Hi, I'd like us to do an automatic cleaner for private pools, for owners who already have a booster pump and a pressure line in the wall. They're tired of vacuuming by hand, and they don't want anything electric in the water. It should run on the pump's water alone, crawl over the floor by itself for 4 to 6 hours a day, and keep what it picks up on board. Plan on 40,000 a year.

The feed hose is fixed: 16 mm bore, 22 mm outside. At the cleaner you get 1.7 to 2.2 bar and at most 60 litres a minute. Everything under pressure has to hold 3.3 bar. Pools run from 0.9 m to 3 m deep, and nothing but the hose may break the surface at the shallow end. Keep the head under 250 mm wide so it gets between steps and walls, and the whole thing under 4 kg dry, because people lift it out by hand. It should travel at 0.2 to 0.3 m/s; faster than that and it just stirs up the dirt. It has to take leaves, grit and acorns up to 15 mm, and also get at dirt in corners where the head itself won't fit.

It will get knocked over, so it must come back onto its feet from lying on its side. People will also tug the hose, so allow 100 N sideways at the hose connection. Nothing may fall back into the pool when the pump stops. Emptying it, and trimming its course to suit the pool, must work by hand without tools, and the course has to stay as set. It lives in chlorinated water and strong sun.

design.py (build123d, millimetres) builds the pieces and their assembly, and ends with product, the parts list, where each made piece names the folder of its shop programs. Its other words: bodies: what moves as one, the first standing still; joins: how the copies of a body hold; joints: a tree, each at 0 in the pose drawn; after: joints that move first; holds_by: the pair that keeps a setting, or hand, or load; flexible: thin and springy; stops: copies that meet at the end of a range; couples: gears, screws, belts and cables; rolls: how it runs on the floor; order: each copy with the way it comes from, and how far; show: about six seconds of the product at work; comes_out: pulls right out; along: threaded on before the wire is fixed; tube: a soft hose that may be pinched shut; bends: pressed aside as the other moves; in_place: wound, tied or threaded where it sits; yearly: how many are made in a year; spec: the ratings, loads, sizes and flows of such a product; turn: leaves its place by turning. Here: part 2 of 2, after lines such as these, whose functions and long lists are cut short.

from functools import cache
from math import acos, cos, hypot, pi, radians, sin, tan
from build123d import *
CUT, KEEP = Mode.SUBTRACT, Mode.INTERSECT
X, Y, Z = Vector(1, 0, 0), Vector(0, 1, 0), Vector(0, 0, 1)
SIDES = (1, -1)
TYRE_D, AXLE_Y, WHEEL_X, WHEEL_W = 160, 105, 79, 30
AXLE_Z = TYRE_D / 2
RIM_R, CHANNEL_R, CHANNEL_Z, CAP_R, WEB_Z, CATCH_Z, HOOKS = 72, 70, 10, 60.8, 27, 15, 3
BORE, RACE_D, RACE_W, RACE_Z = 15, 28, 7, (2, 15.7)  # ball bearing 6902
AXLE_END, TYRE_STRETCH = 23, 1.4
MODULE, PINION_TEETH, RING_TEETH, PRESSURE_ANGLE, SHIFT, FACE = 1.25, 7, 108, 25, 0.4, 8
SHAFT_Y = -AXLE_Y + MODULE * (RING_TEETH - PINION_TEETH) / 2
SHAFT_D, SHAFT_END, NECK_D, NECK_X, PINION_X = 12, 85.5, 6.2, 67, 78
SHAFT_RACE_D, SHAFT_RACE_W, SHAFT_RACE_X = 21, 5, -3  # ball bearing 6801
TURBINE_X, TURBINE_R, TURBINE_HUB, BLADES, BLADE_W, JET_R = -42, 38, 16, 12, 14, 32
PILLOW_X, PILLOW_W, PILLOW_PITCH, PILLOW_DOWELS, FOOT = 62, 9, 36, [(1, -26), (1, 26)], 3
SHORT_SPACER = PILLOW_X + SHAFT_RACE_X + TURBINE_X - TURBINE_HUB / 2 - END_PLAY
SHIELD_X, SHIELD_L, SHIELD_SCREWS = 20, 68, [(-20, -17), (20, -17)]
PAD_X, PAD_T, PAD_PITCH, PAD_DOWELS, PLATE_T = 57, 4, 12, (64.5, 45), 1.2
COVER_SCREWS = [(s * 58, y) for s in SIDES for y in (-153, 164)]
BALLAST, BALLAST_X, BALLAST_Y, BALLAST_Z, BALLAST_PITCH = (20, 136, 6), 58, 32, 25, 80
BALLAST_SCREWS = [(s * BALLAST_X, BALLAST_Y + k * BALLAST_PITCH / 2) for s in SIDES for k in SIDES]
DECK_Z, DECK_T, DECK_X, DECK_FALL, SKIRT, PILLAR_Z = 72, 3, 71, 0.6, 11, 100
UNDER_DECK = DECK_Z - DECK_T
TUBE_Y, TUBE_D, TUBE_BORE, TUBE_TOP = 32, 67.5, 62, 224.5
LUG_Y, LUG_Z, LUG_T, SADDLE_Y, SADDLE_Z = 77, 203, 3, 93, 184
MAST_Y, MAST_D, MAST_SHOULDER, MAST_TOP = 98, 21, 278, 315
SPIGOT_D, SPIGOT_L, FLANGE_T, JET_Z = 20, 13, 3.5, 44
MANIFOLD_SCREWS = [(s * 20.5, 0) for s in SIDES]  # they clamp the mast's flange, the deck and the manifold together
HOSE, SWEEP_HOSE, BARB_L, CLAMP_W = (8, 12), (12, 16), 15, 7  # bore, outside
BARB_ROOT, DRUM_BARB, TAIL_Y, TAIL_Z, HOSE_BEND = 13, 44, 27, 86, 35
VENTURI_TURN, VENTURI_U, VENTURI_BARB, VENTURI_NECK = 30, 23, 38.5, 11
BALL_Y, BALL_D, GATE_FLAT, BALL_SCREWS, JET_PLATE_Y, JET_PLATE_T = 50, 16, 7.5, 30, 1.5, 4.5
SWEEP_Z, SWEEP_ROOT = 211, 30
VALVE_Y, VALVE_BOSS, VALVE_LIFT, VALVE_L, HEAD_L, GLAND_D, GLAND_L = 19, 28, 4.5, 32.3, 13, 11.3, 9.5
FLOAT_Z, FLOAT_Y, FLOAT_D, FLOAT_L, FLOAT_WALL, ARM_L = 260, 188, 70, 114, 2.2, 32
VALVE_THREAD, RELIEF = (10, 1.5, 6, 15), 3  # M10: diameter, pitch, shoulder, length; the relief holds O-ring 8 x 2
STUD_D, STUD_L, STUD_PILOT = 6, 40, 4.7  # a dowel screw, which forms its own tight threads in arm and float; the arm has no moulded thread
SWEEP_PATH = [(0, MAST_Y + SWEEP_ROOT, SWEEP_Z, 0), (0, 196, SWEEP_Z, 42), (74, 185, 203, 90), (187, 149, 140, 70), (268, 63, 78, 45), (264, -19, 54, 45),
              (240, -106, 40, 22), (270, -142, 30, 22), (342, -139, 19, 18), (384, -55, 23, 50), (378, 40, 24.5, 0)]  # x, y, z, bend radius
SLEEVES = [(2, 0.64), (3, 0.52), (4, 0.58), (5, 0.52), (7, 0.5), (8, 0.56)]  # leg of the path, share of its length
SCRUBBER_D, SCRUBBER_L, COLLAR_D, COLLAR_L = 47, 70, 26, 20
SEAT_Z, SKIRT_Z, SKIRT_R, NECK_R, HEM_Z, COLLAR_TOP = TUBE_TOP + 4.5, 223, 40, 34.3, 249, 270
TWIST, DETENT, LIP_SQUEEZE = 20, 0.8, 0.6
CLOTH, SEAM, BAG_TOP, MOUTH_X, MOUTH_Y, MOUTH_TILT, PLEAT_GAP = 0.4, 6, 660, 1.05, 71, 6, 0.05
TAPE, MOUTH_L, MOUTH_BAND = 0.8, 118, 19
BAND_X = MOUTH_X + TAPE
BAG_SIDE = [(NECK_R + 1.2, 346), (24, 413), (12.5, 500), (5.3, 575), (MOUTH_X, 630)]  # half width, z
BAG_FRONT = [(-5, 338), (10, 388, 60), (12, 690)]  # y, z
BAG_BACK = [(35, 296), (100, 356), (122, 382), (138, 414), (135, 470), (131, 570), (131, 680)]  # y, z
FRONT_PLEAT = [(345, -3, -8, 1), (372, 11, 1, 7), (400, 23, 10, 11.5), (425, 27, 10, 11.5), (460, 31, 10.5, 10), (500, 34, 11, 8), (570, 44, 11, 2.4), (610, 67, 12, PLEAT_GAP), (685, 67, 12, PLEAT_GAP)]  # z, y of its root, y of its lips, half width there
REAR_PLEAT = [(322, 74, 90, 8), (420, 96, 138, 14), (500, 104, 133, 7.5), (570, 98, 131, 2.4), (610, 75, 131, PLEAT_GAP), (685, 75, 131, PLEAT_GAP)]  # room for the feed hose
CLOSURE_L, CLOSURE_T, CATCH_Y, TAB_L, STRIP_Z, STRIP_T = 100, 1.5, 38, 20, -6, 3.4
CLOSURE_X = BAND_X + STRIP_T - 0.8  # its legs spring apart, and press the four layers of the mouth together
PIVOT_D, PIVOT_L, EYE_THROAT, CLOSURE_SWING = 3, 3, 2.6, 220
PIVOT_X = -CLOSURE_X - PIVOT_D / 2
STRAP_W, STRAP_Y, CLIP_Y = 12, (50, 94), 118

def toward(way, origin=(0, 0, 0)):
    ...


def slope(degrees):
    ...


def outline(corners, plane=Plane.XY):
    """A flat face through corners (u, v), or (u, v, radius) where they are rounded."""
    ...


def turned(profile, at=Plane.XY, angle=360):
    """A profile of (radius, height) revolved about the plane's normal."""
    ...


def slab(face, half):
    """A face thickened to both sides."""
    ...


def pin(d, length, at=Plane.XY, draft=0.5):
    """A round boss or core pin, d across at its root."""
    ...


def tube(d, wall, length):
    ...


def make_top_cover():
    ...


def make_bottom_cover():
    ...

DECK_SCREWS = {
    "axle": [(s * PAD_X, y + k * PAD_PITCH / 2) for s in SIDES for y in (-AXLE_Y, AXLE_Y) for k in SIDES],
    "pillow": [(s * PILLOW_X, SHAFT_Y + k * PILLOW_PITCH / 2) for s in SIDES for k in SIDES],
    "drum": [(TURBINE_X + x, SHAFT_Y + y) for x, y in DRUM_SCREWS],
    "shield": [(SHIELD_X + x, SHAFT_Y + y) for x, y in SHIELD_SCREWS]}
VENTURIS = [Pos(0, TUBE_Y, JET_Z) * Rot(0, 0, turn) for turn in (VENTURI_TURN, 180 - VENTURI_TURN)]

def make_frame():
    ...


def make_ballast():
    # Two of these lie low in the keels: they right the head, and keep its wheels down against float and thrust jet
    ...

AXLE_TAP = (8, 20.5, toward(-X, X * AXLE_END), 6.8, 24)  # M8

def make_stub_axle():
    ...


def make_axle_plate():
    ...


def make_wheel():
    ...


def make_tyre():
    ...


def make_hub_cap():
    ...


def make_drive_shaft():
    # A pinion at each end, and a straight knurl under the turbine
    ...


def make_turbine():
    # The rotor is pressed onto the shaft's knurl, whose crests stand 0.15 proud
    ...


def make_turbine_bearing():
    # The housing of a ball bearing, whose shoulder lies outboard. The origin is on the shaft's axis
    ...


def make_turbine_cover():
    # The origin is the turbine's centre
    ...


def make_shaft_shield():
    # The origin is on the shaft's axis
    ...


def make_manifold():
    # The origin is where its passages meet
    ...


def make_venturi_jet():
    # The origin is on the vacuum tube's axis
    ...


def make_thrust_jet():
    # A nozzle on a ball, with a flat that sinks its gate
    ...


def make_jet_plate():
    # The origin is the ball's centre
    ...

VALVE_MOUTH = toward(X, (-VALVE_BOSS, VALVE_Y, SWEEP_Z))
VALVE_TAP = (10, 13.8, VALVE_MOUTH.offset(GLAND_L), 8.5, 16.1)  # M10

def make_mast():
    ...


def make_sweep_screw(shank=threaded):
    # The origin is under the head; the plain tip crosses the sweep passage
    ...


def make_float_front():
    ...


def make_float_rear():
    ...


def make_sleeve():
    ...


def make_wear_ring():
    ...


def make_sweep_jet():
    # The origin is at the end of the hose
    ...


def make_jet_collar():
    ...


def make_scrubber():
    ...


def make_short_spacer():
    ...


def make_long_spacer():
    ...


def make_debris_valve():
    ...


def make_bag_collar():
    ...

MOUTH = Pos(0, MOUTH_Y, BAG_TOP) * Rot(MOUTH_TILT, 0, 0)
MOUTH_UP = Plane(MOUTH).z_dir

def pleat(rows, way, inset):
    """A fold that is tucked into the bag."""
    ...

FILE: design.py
@cache
def bag_body(inset):
    """The solid shape of the bag, or of the pad that its cloth is shaped on."""
    r = NECK_R + CLOTH - inset
    with BuildPart() as sides:
        with BuildSketch(Plane.XZ):
            with BuildLine():
                side = Spline(*[(x - inset, z) for x, z in BAG_SIDE], tangents=[(-0.19, 1), (0, 1)])
                Polyline((0, 200), (50, 200), (50, 300), side @ 0)
                Polyline(side @ 1, (MOUTH_X - inset, 700), (0, 700))
                mirror(about=Plane.YZ)
            make_face()
        extrude(amount=200, both=True)
    with BuildPart() as p:
        add(pin(2 * r, 440, Plane((0, TUBE_Y, HEM_Z - 10)), 0))
        with BuildSketch(Plane.YZ):
            with BuildLine():
                back = Spline(*[(y - inset, z + inset / 2) for y, z in BAG_BACK[1:]])
                y, z = BAG_BACK[0]
                Polyline(back @ 1, (y, 680), (y, z + inset * 1.4), back @ 0)
            make_face()
        extrude(amount=r - 0.3, both=True)
        add(sides.part, mode=KEEP)
        add(slab(outline([(y + inset, *rest) for y, *rest in BAG_FRONT] + [(-20, 690)], Plane.YZ), 40), mode=CUT)
        add([pleat(FRONT_PLEAT, 1, inset), pleat(REAR_PLEAT, -1, inset)], mode=CUT)
    return p.part


def bag_room():
    # The inside of the bag, into which the allowances of its two seams are turned
    start, end = COLLAR_TOP + 2, FRONT_PLEAT[-1][0]
    front = [(-20, end), (-20, start), (TUBE_Y - NECK_R + SEAM, start), *((root + SEAM, z) for z, root, *_ in FRONT_PLEAT)]
    rear = [(150, end), (150, start), *((TUBE_Y + NECK_R - SEAM, z) for z in (start, REAR_PLEAT[0][0])), *((root - SEAM, z) for z, root, *_ in REAR_PLEAT[1:])]
    return bag_body(CLOTH) - [slab(outline(seam, Plane.YZ), CLOTH) for seam in (front, rear)]


def make_bag_panel(side):
    """The bag is sewn from two panels, which meet in the roots of its pleats."""
    with BuildPart() as p:
        add(bag_body(0))
        add(bag_room(), mode=CUT)
        for at in (Plane.XY.offset(HEM_Z), toward(-MOUTH_UP, MOUTH.position - Z * 0.5), toward(X * side)):  # the raw edges lie under the bands
            split(bisect_by=at)
    return p.part


def make_neck_band():
    """Tape that is sewn round the bag's neck; its ends meet at the back."""
    r = NECK_R + CLOTH
    with BuildPart() as p:
        add(turned([(r, HEM_Z), (r + TAPE, HEM_Z), (r + TAPE, COLLAR_TOP), (r, COLLAR_TOP)], angle=359))
    return p.part


def make_mouth_band():
    with BuildPart() as p:
        Box(MOUTH_L, MOUTH_BAND, TAPE, align=(Align.CENTER, Align.MAX, Align.MIN))
    return p.part


def sewn_strip():
    # A flange for the stitches. It lies on z = 0, and y = 0 is level with the closure's pivot
    with BuildPart() as p:
        with BuildSketch(), Locations((0, -2.5)):
            RectangleRounded(CLOSURE_L - 1, 15, 2)
        extrude(amount=1.2, taper=2)
    return p.part


def make_catch_strip():
    # A bar that the closure's leg presses on, with two catches
    with BuildPart() as p:
        with BuildSketch():
            RectangleRounded(CLOSURE_L - 3, 9, 2)
        extrude(amount=STRIP_T, taper=2)
        add(slab(outline([(1.5, STRIP_T), (4.6, 1.1), (4.6, STRIP_T)], Plane.YZ), CLOSURE_L), mode=CUT)  # room for the leg to swing
        add(sewn_strip())
        with GridLocations(2 * CATCH_Y, 0, 2, 1):
            add(slab(outline([(-1.6, STRIP_T), (1.5, STRIP_T), (-0.3, STRIP_T + 1), (-0.6, STRIP_T + 1)], Plane.YZ), 2))  # 45 degrees off
    return p.part


def make_hinge_strip():
    # A bar that the closure's far leg rolls on, with an eye at each end; the eyes stand clear of the strap
    axis, r, reach = -PIVOT_X - BAND_X, PIVOT_D / 2 + 0.1, CLOSURE_L / 2 + PIVOT_L + 0.8
    with BuildPart() as p:
        with BuildSketch():
            Rectangle(2 * reach, 2 * r + 3.4)
        extrude(amount=axis + r + 1.6, taper=1)
        add(slab(outline([(-r - 1.6, 0), (r + 1.6, 0), (r + 1.5, axis + r + 1.5, 2.8), (-r - 1.5, axis + r + 1.5, 2.8)], Plane.YZ), reach), mode=KEEP)
        with BuildSketch(Plane.XY.offset(axis - r)):
            Rectangle(CLOSURE_L + 0.6, 10)
        extrude(amount=6, taper=-1, mode=CUT)
        with GridLocations(CLOSURE_L + 9.6, 0, 2, 1):
            Box(10, 10, 2 * TAPE, mode=CUT)
        add([pin(2 * r, 6, toward(X * s, (s * CLOSURE_L / 2, 0, axis)), 0) for s in SIDES], mode=CUT)
        mouth = [(EYE_THROAT / 2, axis), (EYE_THROAT / 2, axis + 1), (EYE_THROAT / 2 + 0.6, axis + r + 1.6)]  # the front eye is open, and its pivot snaps in
        add(slab(outline(mouth + [(-y, z) for y, z in mouth[::-1]], Plane.YZ.offset(reach)), 2 * PIVOT_L), mode=CUT)
        add(sewn_strip())
    return p.part


def closure_windows():
    """The catches drop into these, in the middle of the thumb tabs."""
    return [slab(outline([(y - 2.5, STRIP_Z - 1.7), (y + 2.5, STRIP_Z - 1.7), (y + 2.5, -2, 0.8), (y - 2.5, -2, 0.8)], Plane.YZ.offset(7)), 5) for y in (-CATCH_Y, CATCH_Y)]


def make_closure():
    inner, outer, foot = CLOSURE_X, CLOSURE_X + CLOSURE_T, -13
    near = [(inner - 0.15, 7, inner - 0.5), (inner, STRIP_Z), (inner + 0.1, foot + 1.5), (inner + 0.7, foot), (outer + 0.1, foot), (outer - 0.15, 7 + CLOSURE_T, outer - 0.5)]
    far = [(0.15 - outer, 7 + CLOSURE_T, outer - 0.5), (-outer, STRIP_Z), (-inner, STRIP_Z), (0.15 - inner, 7, inner - 0.5)]
    with BuildPart() as p:
        with BuildSketch(Plane.XY.offset(foot)):
            Rectangle(20, CLOSURE_L)
        extrude(amount=24, taper=0.6)
        add(slab(outline(near + far, Plane.XZ), CLOSURE_L), mode=KEEP)
        add(pin(PIVOT_D, CLOSURE_L + 2 * PIVOT_L, toward(Y, (PIVOT_X, -CLOSURE_L / 2 - PIVOT_L, STRIP_Z)), 0))  # the far leg's edge runs on as two pivots
        with GridLocations(0, 2 * CATCH_Y, 1, 2):  # thumb tabs
            add(slab(outline([(outer - 0.5, foot), (outer + 2.4, foot), (outer + 2.3, foot + 1.5), (outer - 0.5, 1)], Plane.XZ), TAB_L / 2))
        add(closure_windows(), mode=CUT)
    return p.part


def make_strap():
    """A loop of webbing about the clip's bar; the origin is on that bar."""
    with BuildPart() as p:
        with BuildSketch(), Locations((0, -50)):
            SlotCenterToCenter(100, 2 * (BAND_X + TAPE), rotation=90)
            SlotCenterToCenter(100, 2 * BAND_X, rotation=90, mode=CUT)
        extrude(amount=STRAP_W / 2, both=True)
        split(bisect_by=toward(Y, Y * (STRAP_Y[0] - STRAP_Y[1])))
    return p.part


def clip_opening():
    """The bore and mouth of the ring that springs over a 22 mm feed hose."""
    at = Plane(Y * (CLIP_Y - STRAP_Y[1]))
    return turned([(0, -6), (11, -6), (11.15, 6), (0, 6)], at) + Solid.extrude_taper(outline([(-7.5, 6), (7.5, 6), (11.5, 16), (-11.5, 16)], at.offset(-6)), Z * 12, -1)


def make_bag_clip():
    """The origin is in the strap's loop."""
    h = STRAP_W / 2 + 0.5
    with BuildPart() as p:
        with BuildSketch(Plane.YZ), Locations((5, 0)):
            RectangleRounded(15, 2 * h + 6, 2)
            with Locations((-3, 0)):
                Rectangle(12, 2 * h, mode=CUT)
        extrude(amount=2.2, both=True)
        add(pin(2 * BAND_X, 2 * h, Plane(Z * -h), 0))  # the bar that the loop lies on
        drafted = slab(outline([(0, -6), (14, -5.8), (14, 5.8), (0, 6), (-14, 5.8), (-14, -5.8)], Plane.XZ), 50)
        add(drafted & pin(27, 14, Plane((0, CLIP_Y - STRAP_Y[1], -7)), 0))
        add(clip_opening(), mode=CUT)
    return p.part


# ---- Bought parts

def screw(d, length, head_d, head_h, point=0.8):
    """A pan head screw with a cross recess."""
    with BuildPart() as p:
        add(turned([(0, -length), (d / 2 - point, -length), (d / 2, -length + 2 * point), (d / 2, 0), (head_d / 2, 0), (head_d / 2, head_h, head_h / 2), (0, head_h)]))
        with Locations((0, 0, head_h)), PolarLocations(0, 2, 0, 180):
            Box(head_d * 0.55, d / 4, head_h, mode=CUT)
    return p.part


def tapping_screw(d, length):
    return screw(d, length, 1.9 * d, 0.83 * d, 0.4 * d)


def stud(d, length):
    """A dowel screw, pointed at both ends."""
    return turned([(0, -length), (1, -length), (d / 2, 3 - length), (d / 2, -3), (1, 0), (0, 0)])


def lock_nut():
    with BuildPart() as p:
        with BuildSketch():
            RegularPolygon(3.5, 6, major_radius=False)
        extrude(amount=3.2)
        add(pin(6.6, 5, draft=4))
        Hole(2)
    return p.part


def o_ring(bore, cord):
    return Solid.make_torus((bore + cord) / 2, cord / 2)


def hose_clamp(hose):
    r = hose[1] / 2 - 0.2
    with BuildPart() as p:
        with BuildSketch():
            Circle(r + 1.6)
            with Locations((r + 2, 0)):
                RectangleRounded(4, 9, 1)
            Circle(r, mode=CUT)
        extrude(amount=CLAMP_W / 2, both=True)
    return p.part


def hose(size, corners):
    """A hose through corners (x, y, z, bend radius)."""
    points, edges = [Vector(c[:3]) for c in corners], []
    at = points[0]
    for before, corner, after, (*_, radius) in zip(points, points[1:], points[2:], corners[1:]):
        a, b = (corner - before).normalized(), (after - corner).normalized()
        back = radius * slope(a.get_angle(b) / 2)
        edges += [Edge.make_line(at, corner - a * back), Edge.make_tangent_arc(corner - a * back, a, at := corner + b * back)]
    path = Wire([*edges, Edge.make_line(at, points[-1])])
    with BuildPart() as p:
        with BuildSketch(toward(points[1] - points[0], points[0])):
            Circle(size[1] / 2)
            Circle(size[0] / 2, mode=CUT)
        sweep(path=path)
    return p.part


def turbine_hose():
    """It turns back behind the mast, and passes beside the vacuum tube."""
    z, y, x = AXLE_Z + JET_R, MAST_Y + BARB_ROOT + BARB_L + HOSE_BEND + 1, -60
    return hose(HOSE, [(0, MAST_Y + BARB_ROOT, TAIL_Z, 0), (0, y, TAIL_Z, HOSE_BEND), (x, y, z + 12, HOSE_BEND), (x, MAST_Y, z + 12, 2 * HOSE_BEND),
                       (TURBINE_X, TUBE_Y, z, 2 * HOSE_BEND), (TURBINE_X, SHAFT_Y + DRUM_BARB, z, 0)])


def venturi_hose():
    """From the right-hand jet to the manifold, about the mast's axis."""
    reach = VENTURI_BARB + BARB_L + 1 + HOSE_BEND * slope(45 - VENTURI_TURN / 2)
    start, corner = (Vector(u * cos(radians(VENTURI_TURN)), TUBE_Y - MAST_Y + u * sin(radians(VENTURI_TURN))) for u in (VENTURI_BARB, reach))
    return hose(HOSE, [(*start, 0), (*corner, HOSE_BEND), (corner.X, TAIL_Y, 0, HOSE_BEND), (BARB_ROOT, TAIL_Y, 0, 0)])


def on_sweep_hose(leg, share):
    a, b = Vector(SWEEP_PATH[leg][:3]), Vector(SWEEP_PATH[leg + 1][:3])
    return toward(b - a, a + (b - a) * share).location


if __name__ == "__main__":
    hubs = [Plane((s * WHEEL_X, y, AXLE_Z), x_dir=Y, z_dir=X * s).location for y in (-AXLE_Y, AXLE_Y) for s in SIDES]
    axles = [Pos(s * WHEEL_X, y, AXLE_Z) * Rot(0, 0, 90 - 90 * s) for y in (-AXLE_Y, AXLE_Y) for s in SIDES]
    shaft = Plane((0, SHAFT_Y, AXLE_Z), x_dir=Y, z_dir=X).location
    pillows = [Pos(s * PILLOW_X, SHAFT_Y, AXLE_Z) * Rot(0, 0, 90 - 90 * s) for s in SIDES]

    mast, manifold, vacuum = Pos(0, MAST_Y, 0), Pos(0, MAST_Y, JET_Z), Pos(0, TUBE_Y, 0)

    ball = Plane((0, MAST_Y + BALL_Y, JET_Z), x_dir=X, z_dir=Y).location
    tip = on_sweep_hose(len(SWEEP_PATH) - 2, 1)
    lips = [MOUTH * Plane(X * s * MOUTH_X, x_dir=Y * s, z_dir=X * s).location for s in SIDES]
    grip = CLAMP_W / 2 + 2
    clamps = [*(at * Plane(X * (VENTURI_BARB + grip), x_dir=-Z, z_dir=X).location for at in VENTURIS),
              *(manifold * Plane((s * (BARB_ROOT + grip), TAIL_Y, 0), x_dir=-Z, z_dir=X).location for s in SIDES),
              *(Plane((x, y + grip, z), x_dir=Z, z_dir=Y).location for x, y, z in ((0, MAST_Y + BARB_ROOT, TAIL_Z), (TURBINE_X, SHAFT_Y + DRUM_BARB, AXLE_Z + JET_R)))]
    wheel, tyre, cap, axle, plate = make_wheel(), make_tyre(), make_hub_cap(), make_stub_axle(), make_axle_plate()
    pillow, venturi, sleeve, ring = make_turbine_bearing(), make_venturi_jet(), make_sleeve(), make_wear_ring()
    inner_race, outer_race, washer = tube(19, 2, RACE_W), tube(RACE_D, 4.2, RACE_W), tube(19, 5.3, 1.6)
    shaft_seat, shaft_inner, shaft_outer = toward(X, X * SHAFT_RACE_X).location, tube(SHAFT_D + 3, 1.5, SHAFT_RACE_W), tube(SHAFT_RACE_D, 2.7, SHAFT_RACE_W)
    wheel_screw, deck_screw, cover_screw = screw(8, 20, 16, 6), tapping_screw(4.2, 16), tapping_screw(4.8, 50)
    clamp, loop, band, ballast = hose_clamp(HOSE), venturi_hose(), make_mouth_band(), make_ballast()
    valve = mast * VALVE_MOUTH.location * Pos(0, 0, -VALVE_LIFT)
    assembly = Compound(children=[
        Pos() * make_frame(),  # Frame-1
        Pos() * make_top_cover(),  # Top cover-1
        Pos() * make_bottom_cover(),  # Bottom cover-1
        *[Pos(x, y, UNDER_DECK - FOOT) * Rot(180, 0, 0) * cover_screw for x, y in COVER_SCREWS],  # Cover screw
        *[at * axle for at in axles],  # Stub axle
        *[at * Pos(PAD_X - WHEEL_X, 0, DECK_Z - AXLE_Z + PAD_T) * plate for at in axles],  # Axle plate
        *[at * wheel for at in hubs],  # Wheel
        *[at * tyre for at in hubs],  # Tyre
        *[at * Pos(0, 0, WEB_Z) * cap for at in hubs],  # Hub cap
        *[at * Pos(0, 0, z) * inner_race for at in hubs for z in RACE_Z],  # Bearing inner ring
        *[at * Pos(0, 0, z) * outer_race for at in hubs for z in RACE_Z],  # Bearing outer ring
        *[at * Pos(0, 0, AXLE_END) * washer for at in hubs],  # Wheel washer
        *[at * Pos(0, 0, AXLE_END + 1.6) * wheel_screw for at in hubs],  # Wheel screw
        shaft * make_drive_shaft(),  # Drive shaft-1
        shaft * Pos(0, 0, TURBINE_X) * make_turbine(),  # Turbine-1
        shaft * Pos(0, 0, TURBINE_X - TURBINE_HUB / 2 - SHORT_SPACER) * make_short_spacer(),  # Short spacer-1
        shaft * Pos(0, 0, TURBINE_X + TURBINE_HUB / 2) * make_long_spacer(),  # Long spacer-1
        *[at * pillow for at in pillows],  # Turbine bearing
        *[at * shaft_seat * shaft_inner for at in pillows],  # Shaft inner ring
        *[at * shaft_seat * shaft_outer for at in pillows],  # Shaft outer ring
        Pos(TURBINE_X, SHAFT_Y, AXLE_Z) * make_turbine_cover(),  # Turbine cover-1
        Pos(SHIELD_X, SHAFT_Y, AXLE_Z) * make_shaft_shield(),  # Shaft shield-1
        *[Pos(x, y, DECK_Z + FOOT) * deck_screw for part in ("pillow", "drum", "shield") for x, y in DECK_SCREWS[part]],  # Screw
        *[Pos(x, MAST_Y + y, DECK_Z + FLANGE_T) * deck_screw for x, y in MANIFOLD_SCREWS],  # Screw
        *[ball * Pos(s * BALL_SCREWS / 2, 0, JET_PLATE_Y + JET_PLATE_T) * deck_screw for s in SIDES],  # Screw
        *[Pos(x, y, DECK_Z + PAD_T + PLATE_T) * deck_screw for x, y in DECK_SCREWS["axle"]],  # Screw
        *[Pos(x, y, BALLAST_Z + BALLAST[2]) * deck_screw for x, y in BALLAST_SCREWS],  # Screw
        *[Pos(s * BALLAST_X, BALLAST_Y, BALLAST_Z) * ballast for s in SIDES],  # Ballast
        manifold * make_manifold(),  # Manifold-1
        ball * make_thrust_jet(),  # Thrust jet-1
        ball * make_jet_plate(),  # Jet plate-1
        ball * Pos(0, 0, -5.45) * o_ring(11, 2),  # Jet O-ring-1
        *[at * venturi for at in VENTURIS],  # Venturi jet
        *[manifold * Rot(0, turn, 0) * loop for turn in (0, 180)],  # Venturi hose
        Pos() * turbine_hose(),  # Turbine hose-1
        *[at * clamp for at in clamps],  # Hose clamp
        mast * make_mast(),  # Feed mast-1
        mast * Pos(0, 0, UNDER_DECK - 1.4) * o_ring(20, 2),  # Mast O-ring-1
        toward(X, (LUG_T / 2, LUG_Y, LUG_Z)).location * screw(4, 12, 8, 3.1, 0.3),  # Mast bolt-1
        toward(-X, (-1.5 * LUG_T, LUG_Y, LUG_Z)).location * lock_nut(),  # Mast nut-1
        valve * make_sweep_screw(),  # Sweep screw-1
        valve * Pos(0, 0, VALVE_THREAD[2] + RELIEF / 2) * o_ring(8, 2),  # Sweep O-ring-1
        toward(Y, (0, MAST_Y + ARM_L + STUD_L / 2, FLOAT_Z)).location * stud(STUD_D, STUD_L),  # Float stud-1
        toward(-Y, (0, FLOAT_Y, FLOAT_Z)).location * make_float_front(),  # Float front-1
        toward(Y, (0, FLOAT_Y, FLOAT_Z)).location * make_float_rear(),  # Float rear-1
        Pos() * hose(SWEEP_HOSE, SWEEP_PATH),  # Sweep hose-1
        Plane((0, MAST_Y + SWEEP_ROOT + grip, SWEEP_Z), x_dir=-X, z_dir=Y).location * hose_clamp(SWEEP_HOSE),  # Sweep clamp-1
        *[on_sweep_hose(*place) * sleeve for place in SLEEVES],  # Sleeve
        *[on_sweep_hose(*place) * ring for place in SLEEVES],  # Wear ring
        tip * make_sweep_jet(),  # Sweep jet-1
        tip * Pos(0, 0, -COLLAR_L) * make_jet_collar(),  # Jet collar-1
        tip * Pos(0, 0, 22 - SCRUBBER_L) * make_scrubber(),  # Scrubber-1
        vacuum * Pos(0, 0, TUBE_TOP) * make_debris_valve(),  # Debris valve-1
        vacuum * make_bag_collar(),  # Bag collar-1
        Pos() * make_bag_panel(1),  # Bag right panel-1
        Pos() * make_bag_panel(-1),  # Bag left panel-1
        vacuum * Rot(0, 0, 90.5) * make_neck_band(),  # Neck band-1
        *[at * band for at in lips],  # Mouth band
        lips[0] * Pos(0, STRIP_Z, TAPE) * make_catch_strip(),  # Catch strip-1
        lips[1] * Pos(0, STRIP_Z, TAPE) * make_hinge_strip(),  # Hinge strip-1
        MOUTH * make_closure(),  # Closure-1
        MOUTH * Pos(0, STRAP_Y[1], -7) * make_strap(),  # Strap-1
        MOUTH * Pos(0, STRAP_Y[1], -7) * make_bag_clip(),  # Bag clip-1
    ])


def copies(name, count, first=1):
    return [f"{name}-{k}" for k in range(first, first + count)]


def made(material, finish, *names, **more):
    return {name: {"folder": name.lower().replace(" ", "_"), "material": material, "finish": finish, **more} for name in names}


def tapping(d, length):
    return {"bought": f"TAPPING {d}x{length}", "material": "stainless steel 316", "finish": "stainless steel"}


def thread(d, pitch, at, start, end, male):
    return {"male": male, "d": d, "pitch": pitch, "from": at.from_local_coords((0, 0, start)), "to": at.from_local_coords((0, 0, end))}


def put(names, way, travel):
    return {"put": [names] if isinstance(names, str) else names, "from": way, "travel": travel}


def wheel_steps(k, out):
    rings = lambda n: [f"Bearing inner ring-{n}", f"Bearing outer ring-{n}"]
    return [{"group": f"wheel {k}", "steps": [{"put": [f"Wheel-{k}"]}, put(rings(2 * k - 1), -out, 20), put(rings(2 * k), out, 25), put(f"Tyre-{k}", out, 40)]},
            put(f"@wheel {k}", out, 40), put(f"Wheel washer-{k}", out, 20), put(f"Wheel screw-{k}", out, 30), put(f"Hub cap-{k}", out, 25)]


WHEELS = ["front left", "front right", "rear left", "rear right"]
PANELS = ["Bag right panel-1", "Bag left panel-1"]
WHITE, GREY = "white plastic", "grey plastic"
RACE = {"bought": "acetal ball bearing 6902, 15 x 28 x 7, stainless balls", "material": "acetal (POM)", "finish": GREY}
SHAFT_RACE = {**RACE, "bought": "acetal ball bearing 6801, 12 x 21 x 5, stainless balls"}
HOSE_TIP = (Vector(SWEEP_PATH[-1][:3]) - Vector(SWEEP_PATH[-2][:3])).normalized()
VALVE_TURN = 360 * VALVE_LIFT / VALVE_THREAD[1]
VALVE_OFF = VALVE_TURN - 360 * (VALVE_THREAD[2] + VALVE_THREAD[3] - GLAND_L) / VALVE_THREAD[1] - 120
INLET = (0, MAST_Y, MAST_TOP - 2)
PIVOT = (MOUTH * Pos(PIVOT_X, 0, STRIP_Z)).position
MOUTH_BACK = Plane(MOUTH).y_dir

product = {
    "name": "Pressure-side automatic pool cleaner",  # the head with bag and tail
    "yearly": 40000,
    "pieces": {
        **made("ASA", WHITE, "Top cover", "Bottom cover", "Frame", "Manifold", "Feed mast", "Turbine cover", "Shaft shield", "Jet plate", "Hub cap", "Sweep screw", "Bag clip"),
        **made("acetal (POM)", WHITE, "Wheel", "Stub axle", "Turbine", "Turbine bearing", "Short spacer", "Long spacer", "Venturi jet", "Thrust jet", "Sweep jet"),
        **made("stainless steel 316", "stainless steel", "Drive shaft", "Axle plate", "Ballast"),
        **made("rubber EPDM", "light grey rubber", "Tyre", "Debris valve"),
        **made("HDPE", WHITE, "Float front", "Float rear"),  # the HDPE, PP, PVC and TPU are UV-stabilised grades
        **made("PVC", WHITE, "Sleeve", "Jet collar"),
        **made("TPU", WHITE, "Wear ring"),
        **made("PP", WHITE, "Bag collar", "Catch strip", "Hinge strip"),
        **made("PP", WHITE, "Closure", flexible=True),
        **made("foam", "light grey foam", "Scrubber"),
        **made("fabric", "white fabric", "Bag right panel", "Bag left panel", "Neck band", "Mouth band", "Strap"),  # polyester mesh and tape
        "Screw": tapping(4.2, 16), "Cover screw": tapping(4.8, 50),
        "Mast bolt": {"bought": "ISO7045 M4x12", "material": "stainless steel 316", "finish": "stainless steel"},
        "Mast nut": {"bought": "ISO10511 M4", "material": "stainless steel 316", "finish": "stainless steel"},
        "Wheel screw": {"bought": "nylon pan head screw M8 x 20", "material": "PA6", "finish": "black plastic", "threads": [thread(8, 1.25, Plane.XY, 0, -20, True)]},  # swells tight in water
        "Wheel washer": {"bought": "nylon washer 8.4 x 19 x 1.6", "material": "PA6", "finish": GREY},
        "Bearing inner ring": RACE, "Bearing outer ring": RACE, "Shaft inner ring": SHAFT_RACE, "Shaft outer ring": SHAFT_RACE,
        "Mast O-ring": {"bought": "ORING 20x2", "material": "rubber EPDM"},
        "Sweep O-ring": {"bought": "ORING 8x2", "material": "rubber EPDM"},
        "Float stud": {"bought": f"dowel screw {STUD_D} x {STUD_L}", "material": "stainless steel 316", "finish": "stainless steel", "threads": [thread(STUD_D, -2.6, Plane.XY, 0, -STUD_L, True)]},
        "Jet O-ring": {"bought": "ORING 11x2", "material": "rubber EPDM"},
        "Turbine hose": {"bought": "soft TPU hose 8 x 12, cut to length", "material": "TPU", "finish": WHITE, "tube": HOSE[1]},
        "Venturi hose": {"bought": "soft TPU hose 8 x 12, cut to length", "material": "TPU", "finish": WHITE, "tube": HOSE[1]},
        "Sweep hose": {"bought": "soft TPU hose 12 x 16, cut to length", "material": "TPU", "finish": WHITE, "tube": SWEEP_HOSE[1]},
        "Hose clamp": {"bought": "nylon snap-grip hose clamp 12", "material": "PA6", "finish": WHITE, "flexible": True},
        "Sweep clamp": {"bought": "nylon snap-grip hose clamp 16", "material": "PA6", "finish": WHITE, "flexible": True}},
    "bodies": {
        "head": ["Frame-1"],
        "turbine": ["Drive shaft-1", "Turbine-1", "Short spacer-1", "Long spacer-1", *copies("Shaft inner ring", 2)],  # the spacers lie loose on the shaft
        **{name: [f"Wheel-{k}", f"Tyre-{k}", f"Hub cap-{k}", *copies("Bearing outer ring", 2, 2 * k - 1)] for k, name in enumerate(WHEELS, 1)},
        "thrust jet": ["Thrust jet-1"],
        "sweep screw": ["Sweep screw-1", "Sweep O-ring-1"],
        "bag": ["Bag collar-1", *PANELS, "Neck band-1", *copies("Mouth band", 2), "Catch strip-1", "Hinge strip-1", "Strap-1", "Bag clip-1"],
        "closure": ["Closure-1"]},
    "joins": [
        ["Turbine-1", "Drive shaft-1", "press"],
        *([f"Tyre-{k}", f"Wheel-{k}", "press"] for k in range(1, 5)),
        *([f"Hub cap-{k}", f"Wheel-{k}", "snap"] for k in range(1, 5)),
        *([f"Bearing outer ring-{k}", f"Wheel-{(k + 1) // 2}", "press"] for k in range(1, 9)),  # shoulders, collar and washer hold them endwise
        *(pair for k in (1, 2) for pair in ([f"Shaft outer ring-{k}", f"Turbine bearing-{k}", "press"], [f"Shaft inner ring-{k}", "Drive shaft-1", "press"])),
        *([f"Hose clamp-{k}", on, "clamp"] for k, on in enumerate(2 * copies("Venturi hose", 2) + 2 * ["Turbine hose-1"], 1)),
        *([f"Venturi hose-{k}", on, "press"] for k in (1, 2) for on in (f"Venturi jet-{k}", "Manifold-1")),
        ["Turbine hose-1", "Feed mast-1", "press"], ["Turbine hose-1", "Turbine cover-1", "press"],
        ["Sweep hose-1", "Feed mast-1", "press"], ["Sweep clamp-1", "Sweep hose-1", "clamp"],
        *([name, "Sweep hose-1", "press"] for name in [*copies("Sleeve", len(SLEEVES)), "Sweep jet-1", "Jet collar-1"]),
        ["Scrubber-1", "Jet collar-1", "press"], ["Debris valve-1", "Frame-1", "snap"],
        ["Float rear-1", "Float front-1", "weld"],
        [*PANELS, "sew"],
        ["Bag clip-1", "Strap-1", "sew"],  # the clip hangs in the strap's sewn loop and takes no stitch itself
        *(["Bag collar-1", panel, "sew"] for panel in PANELS),  # stitched through neck band, mesh and the collar's thin wall
        *([name, panel, "sew"] for k, panel in enumerate(PANELS, 1) for name in ("Neck band-1", f"Mouth band-{k}")),
        *([name, f"Mouth band-{k}", "sew"] for k, strip in enumerate(("Catch strip-1", "Hinge strip-1"), 1) for name in (strip, "Strap-1"))],
    "joints": [
        {"name": "turbine", "type": "hinge", "on": "head", "moves": "turbine", "at": (0, SHAFT_Y, AXLE_Z), "axis": X},
        *({"name": name, "type": "hinge", "on": "head", "moves": name, "at": (s * WHEEL_X, y, AXLE_Z), "axis": X}
          for name, (y, s) in zip(WHEELS, ((y, s) for y in (-AXLE_Y, AXLE_Y) for s in SIDES))),
        {"name": "aim", "type": "ball", "on": "head", "moves": "thrust jet", "at": (0, MAST_Y + BALL_Y, JET_Z), "axis": Y, "range": [-15, 15], "holds_by": ["Jet O-ring-1", "Thrust jet-1"]},
        {"name": "sweep", "type": "screw", "on": "head", "moves": "sweep screw", "at": (0, MAST_Y + VALVE_Y, SWEEP_Z), "axis": X, "pitch": VALVE_THREAD[1], "range": [VALVE_OFF, VALVE_TURN],
         "comes_out": True, "holds_by": ["Sweep O-ring-1", "Feed mast-1"]},
        {"name": "bayonet", "type": "turn-slide", "on": "head", "moves": "bag", "at": (0, TUBE_Y, SEAT_Z), "axis": Z, "range": {"turn": [0, TWIST], "slide": [-DETENT, 70]},
         "after": {"bayonet.slide": -DETENT, "bayonet.turn": TWIST}, "comes_out": True, "holds_by": ["Debris valve-1", "Bag collar-1"]},  # pressed down, turned, lifted
        {"name": "closure", "type": "hinge", "on": "bag", "moves": "closure", "at": PIVOT, "axis": -MOUTH_BACK, "range": [0, CLOSURE_SWING], "holds_by": ["Closure-1", "Catch strip-1"]}],
    "bends": [["Closure-1", "Catch strip-1"], ["Debris valve-1", "Bag collar-1"]],
    "stops": [{"joint": "sweep", "at": VALVE_TURN, "between": ["Sweep screw-1", "Feed mast-1"]}],
    "couples": [{"follows": name, "drive": "turbine", "ratio": PINION_TEETH / RING_TEETH, "between": [f"Wheel-{k}", "Drive shaft-1"]} for k, name in enumerate(WHEELS[:2], 1)],
    "rolls": {"along": -Y, "wheels": [[name, f"Tyre-{k}"] for k, name in enumerate(WHEELS, 1)], "driven_by": WHEELS[0]},
    "order": [
        {"put": ["Frame-1"]},
        {"put": ["Feed mast-1"], "path": [Z * (SPIGOT_L + 4), Y * 80]}, put("Mast bolt-1", X, 30), put("Mast nut-1", -X, 20),
        {"group": "manifold", "steps": [{"put": ["Manifold-1"]}, put("Mast O-ring-1", Z, 20)]}, put("@manifold", -Z, 80), put(copies("Screw", 2, 10), Z, 30),
        put("Jet O-ring-1", Y, 40), put("Thrust jet-1", Y, 40), put("Jet plate-1", Y, 40), put(copies("Screw", 2, 12), Y, 30),
        put(copies("Venturi jet", 2), -Z, 40),
        {"put": copies("Venturi hose", 2), "in_place": "threaded"}, {"put": copies("Hose clamp", 4), "in_place": "opened"},
        *({"group": f"pillow {k}", "steps": [{"put": [f"Turbine bearing-{k}"]}, put([f"Shaft inner ring-{k}", f"Shaft outer ring-{k}"], -X * s, 15)]} for k, s in enumerate(SIDES, 1)),
        {"group": "drive", "steps": [{"put": ["Drive shaft-1"]}, put("Turbine-1", -X, 60), put("Short spacer-1", -X, 50), put("Long spacer-1", X, 130),
                                     put("@pillow 1", X, 40), put("@pillow 2", -X, 40)]},
        put("@drive", Z, 200), put(["Turbine cover-1", "Shaft shield-1"], Z, 170), put(copies("Screw", 9), Z, 60),
        put(copies("Stub axle", 4), Z, 40), put(copies("Axle plate", 4), Z, 30), put(copies("Screw", 8, 14), Z, 30),
        {"put": ["Turbine hose-1"], "in_place": "threaded"}, {"put": copies("Hose clamp", 2, 5), "in_place": "opened"},
        {"group": "keel", "steps": [{"put": ["Bottom cover-1"]}, put(copies("Ballast", 2), Z, 70), put(copies("Screw", 4, 22), Z, 70)]},
        put("Top cover-1", Z, 250), put("@keel", -Z, 90), put(copies("Cover screw", 4), -Z, 110),
        *(step for k in range(1, 5) for step in wheel_steps(k, X * SIDES[(k - 1) % 2])),
        {"group": "valve", "steps": [{"put": ["Sweep screw-1"]}, put("Sweep O-ring-1", X, 30)]}, put("@valve", -X, 35),
        {"group": "float", "steps": [{"put": ["Float front-1"]}, put("Float rear-1", Y, 20)]}, put("Float stud-1", Y, 25), put("@float", Y, 30),
        *({"group": f"ring {k}", "steps": [{"put": [f"Sleeve-{k}"]}, put(f"Wear ring-{k}", Plane(on_sweep_hose(*place)).z_dir, 35)]} for k, place in enumerate(SLEEVES, 1)),
        {"group": "tail", "steps": [{"put": ["Sweep hose-1"]}, *({"put": [f"@ring {k}"], "along": "Sweep hose-1"} for k in range(1, len(SLEEVES) + 1)),
                                    put("Jet collar-1", HOSE_TIP, 30), put("Sweep jet-1", HOSE_TIP, 25), put("Scrubber-1", HOSE_TIP, 70)]},
        put("@tail", Y, 30), {"put": ["Sweep clamp-1"], "in_place": "opened"},
        put("Debris valve-1", Z, 40),
        {"group": "right side", "steps": [{"put": [PANELS[0]]}, put("Mouth band-1", X, 20), put("Catch strip-1", X, 20)]},
        {"group": "left side", "steps": [{"put": [PANELS[1]]}, put("Mouth band-2", -X, 20), put("Hinge strip-1", -X, 20)]},

        {"group": "bag", "steps": [{"put": ["@right side"]}, put("@left side", -X, 50), put("Bag clip-1", Y, 20), {"put": ["Strap-1"], "in_place": "threaded"},
                                   put("Bag collar-1", -Z, 30), {"put": ["Neck band-1"], "in_place": "wound"},
                                   {**put("Closure-1", -X, 30), "turn": {"at": PIVOT, "axis": -MOUTH_BACK, "angle": 120}}]},  # held open, it is tucked into the rear eye and snapped into the front one
        {**put("@bag", Z, 120), "turn": {"at": (0, TUBE_Y, 0), "axis": Z, "angle": TWIST}}],
    "spec": {
        "use": "outdoor, wet",
        "flows": [{"of": "water", "bar": 2.2, "in": INLET, "out": out, "bore": 2.5} for out in (
            (0, MAST_Y + BALL_Y + 28, JET_Z), *((at * Pos(VENTURI_U, 0, 12)).position for at in VENTURIS), (TURBINE_X, SHAFT_Y + 28, AXLE_Z + JET_R))]
        + [{"of": "water", "bar": 2.2, "in": INLET, "out": Vector(SWEEP_PATH[-1][:3]) + HOSE_TIP * 20, "open": {"sweep": 0}, "shut": {"sweep": VALVE_TURN},
            "bore": 2.5}],  # the screw is a throttle: run home, it still leaves the sweep jet a tenth of its thrust
        "loads": [{"in": "Feed mast-1", "bar": 3.3}, {"in": "Manifold-1", "bar": 3.3}, {"on": "Feed mast-1", "newtons": 100, "way": X, "at": INLET}]},
    "show": [{"move": {"turbine": 360 * RING_TEETH / PINION_TEETH * 0.6}, "seconds": 3, "steady": True}, {"move": {"aim.tilt": 15, "sweep": VALVE_TURN}, "seconds": 0.6},
             {"move": {"bayonet.slide": -DETENT}, "seconds": 0.2}, {"move": {"bayonet.turn": TWIST}, "seconds": 0.4}, {"move": {"bayonet.slide": 45}, "seconds": 0.5},
             {"move": {"closure": 120}, "seconds": 0.5}, {"move": {"closure": 0}, "seconds": 0.4},
             {"move": {"bayonet.slide": -DETENT}, "seconds": 0.4}, {"move": {"bayonet.turn": 0}, "seconds": 0.3}, {"move": {"bayonet.slide": 0}, "seconds": 0.2}],
}
product["pieces"]["Stub axle"]["threads"] = [thread(8, 1.25, AXLE_TAP[2], 0, AXLE_TAP[1], False)]
product["pieces"]["Feed mast"]["threads"] = [thread(10, 1.5, VALVE_TAP[2], 0, VALVE_TAP[1], False)]
product["pieces"]["Sweep screw"]["threads"] = [thread(*VALVE_THREAD[:2], Plane(Z * VALVE_THREAD[2]), RELIEF, VALVE_THREAD[3], True)]
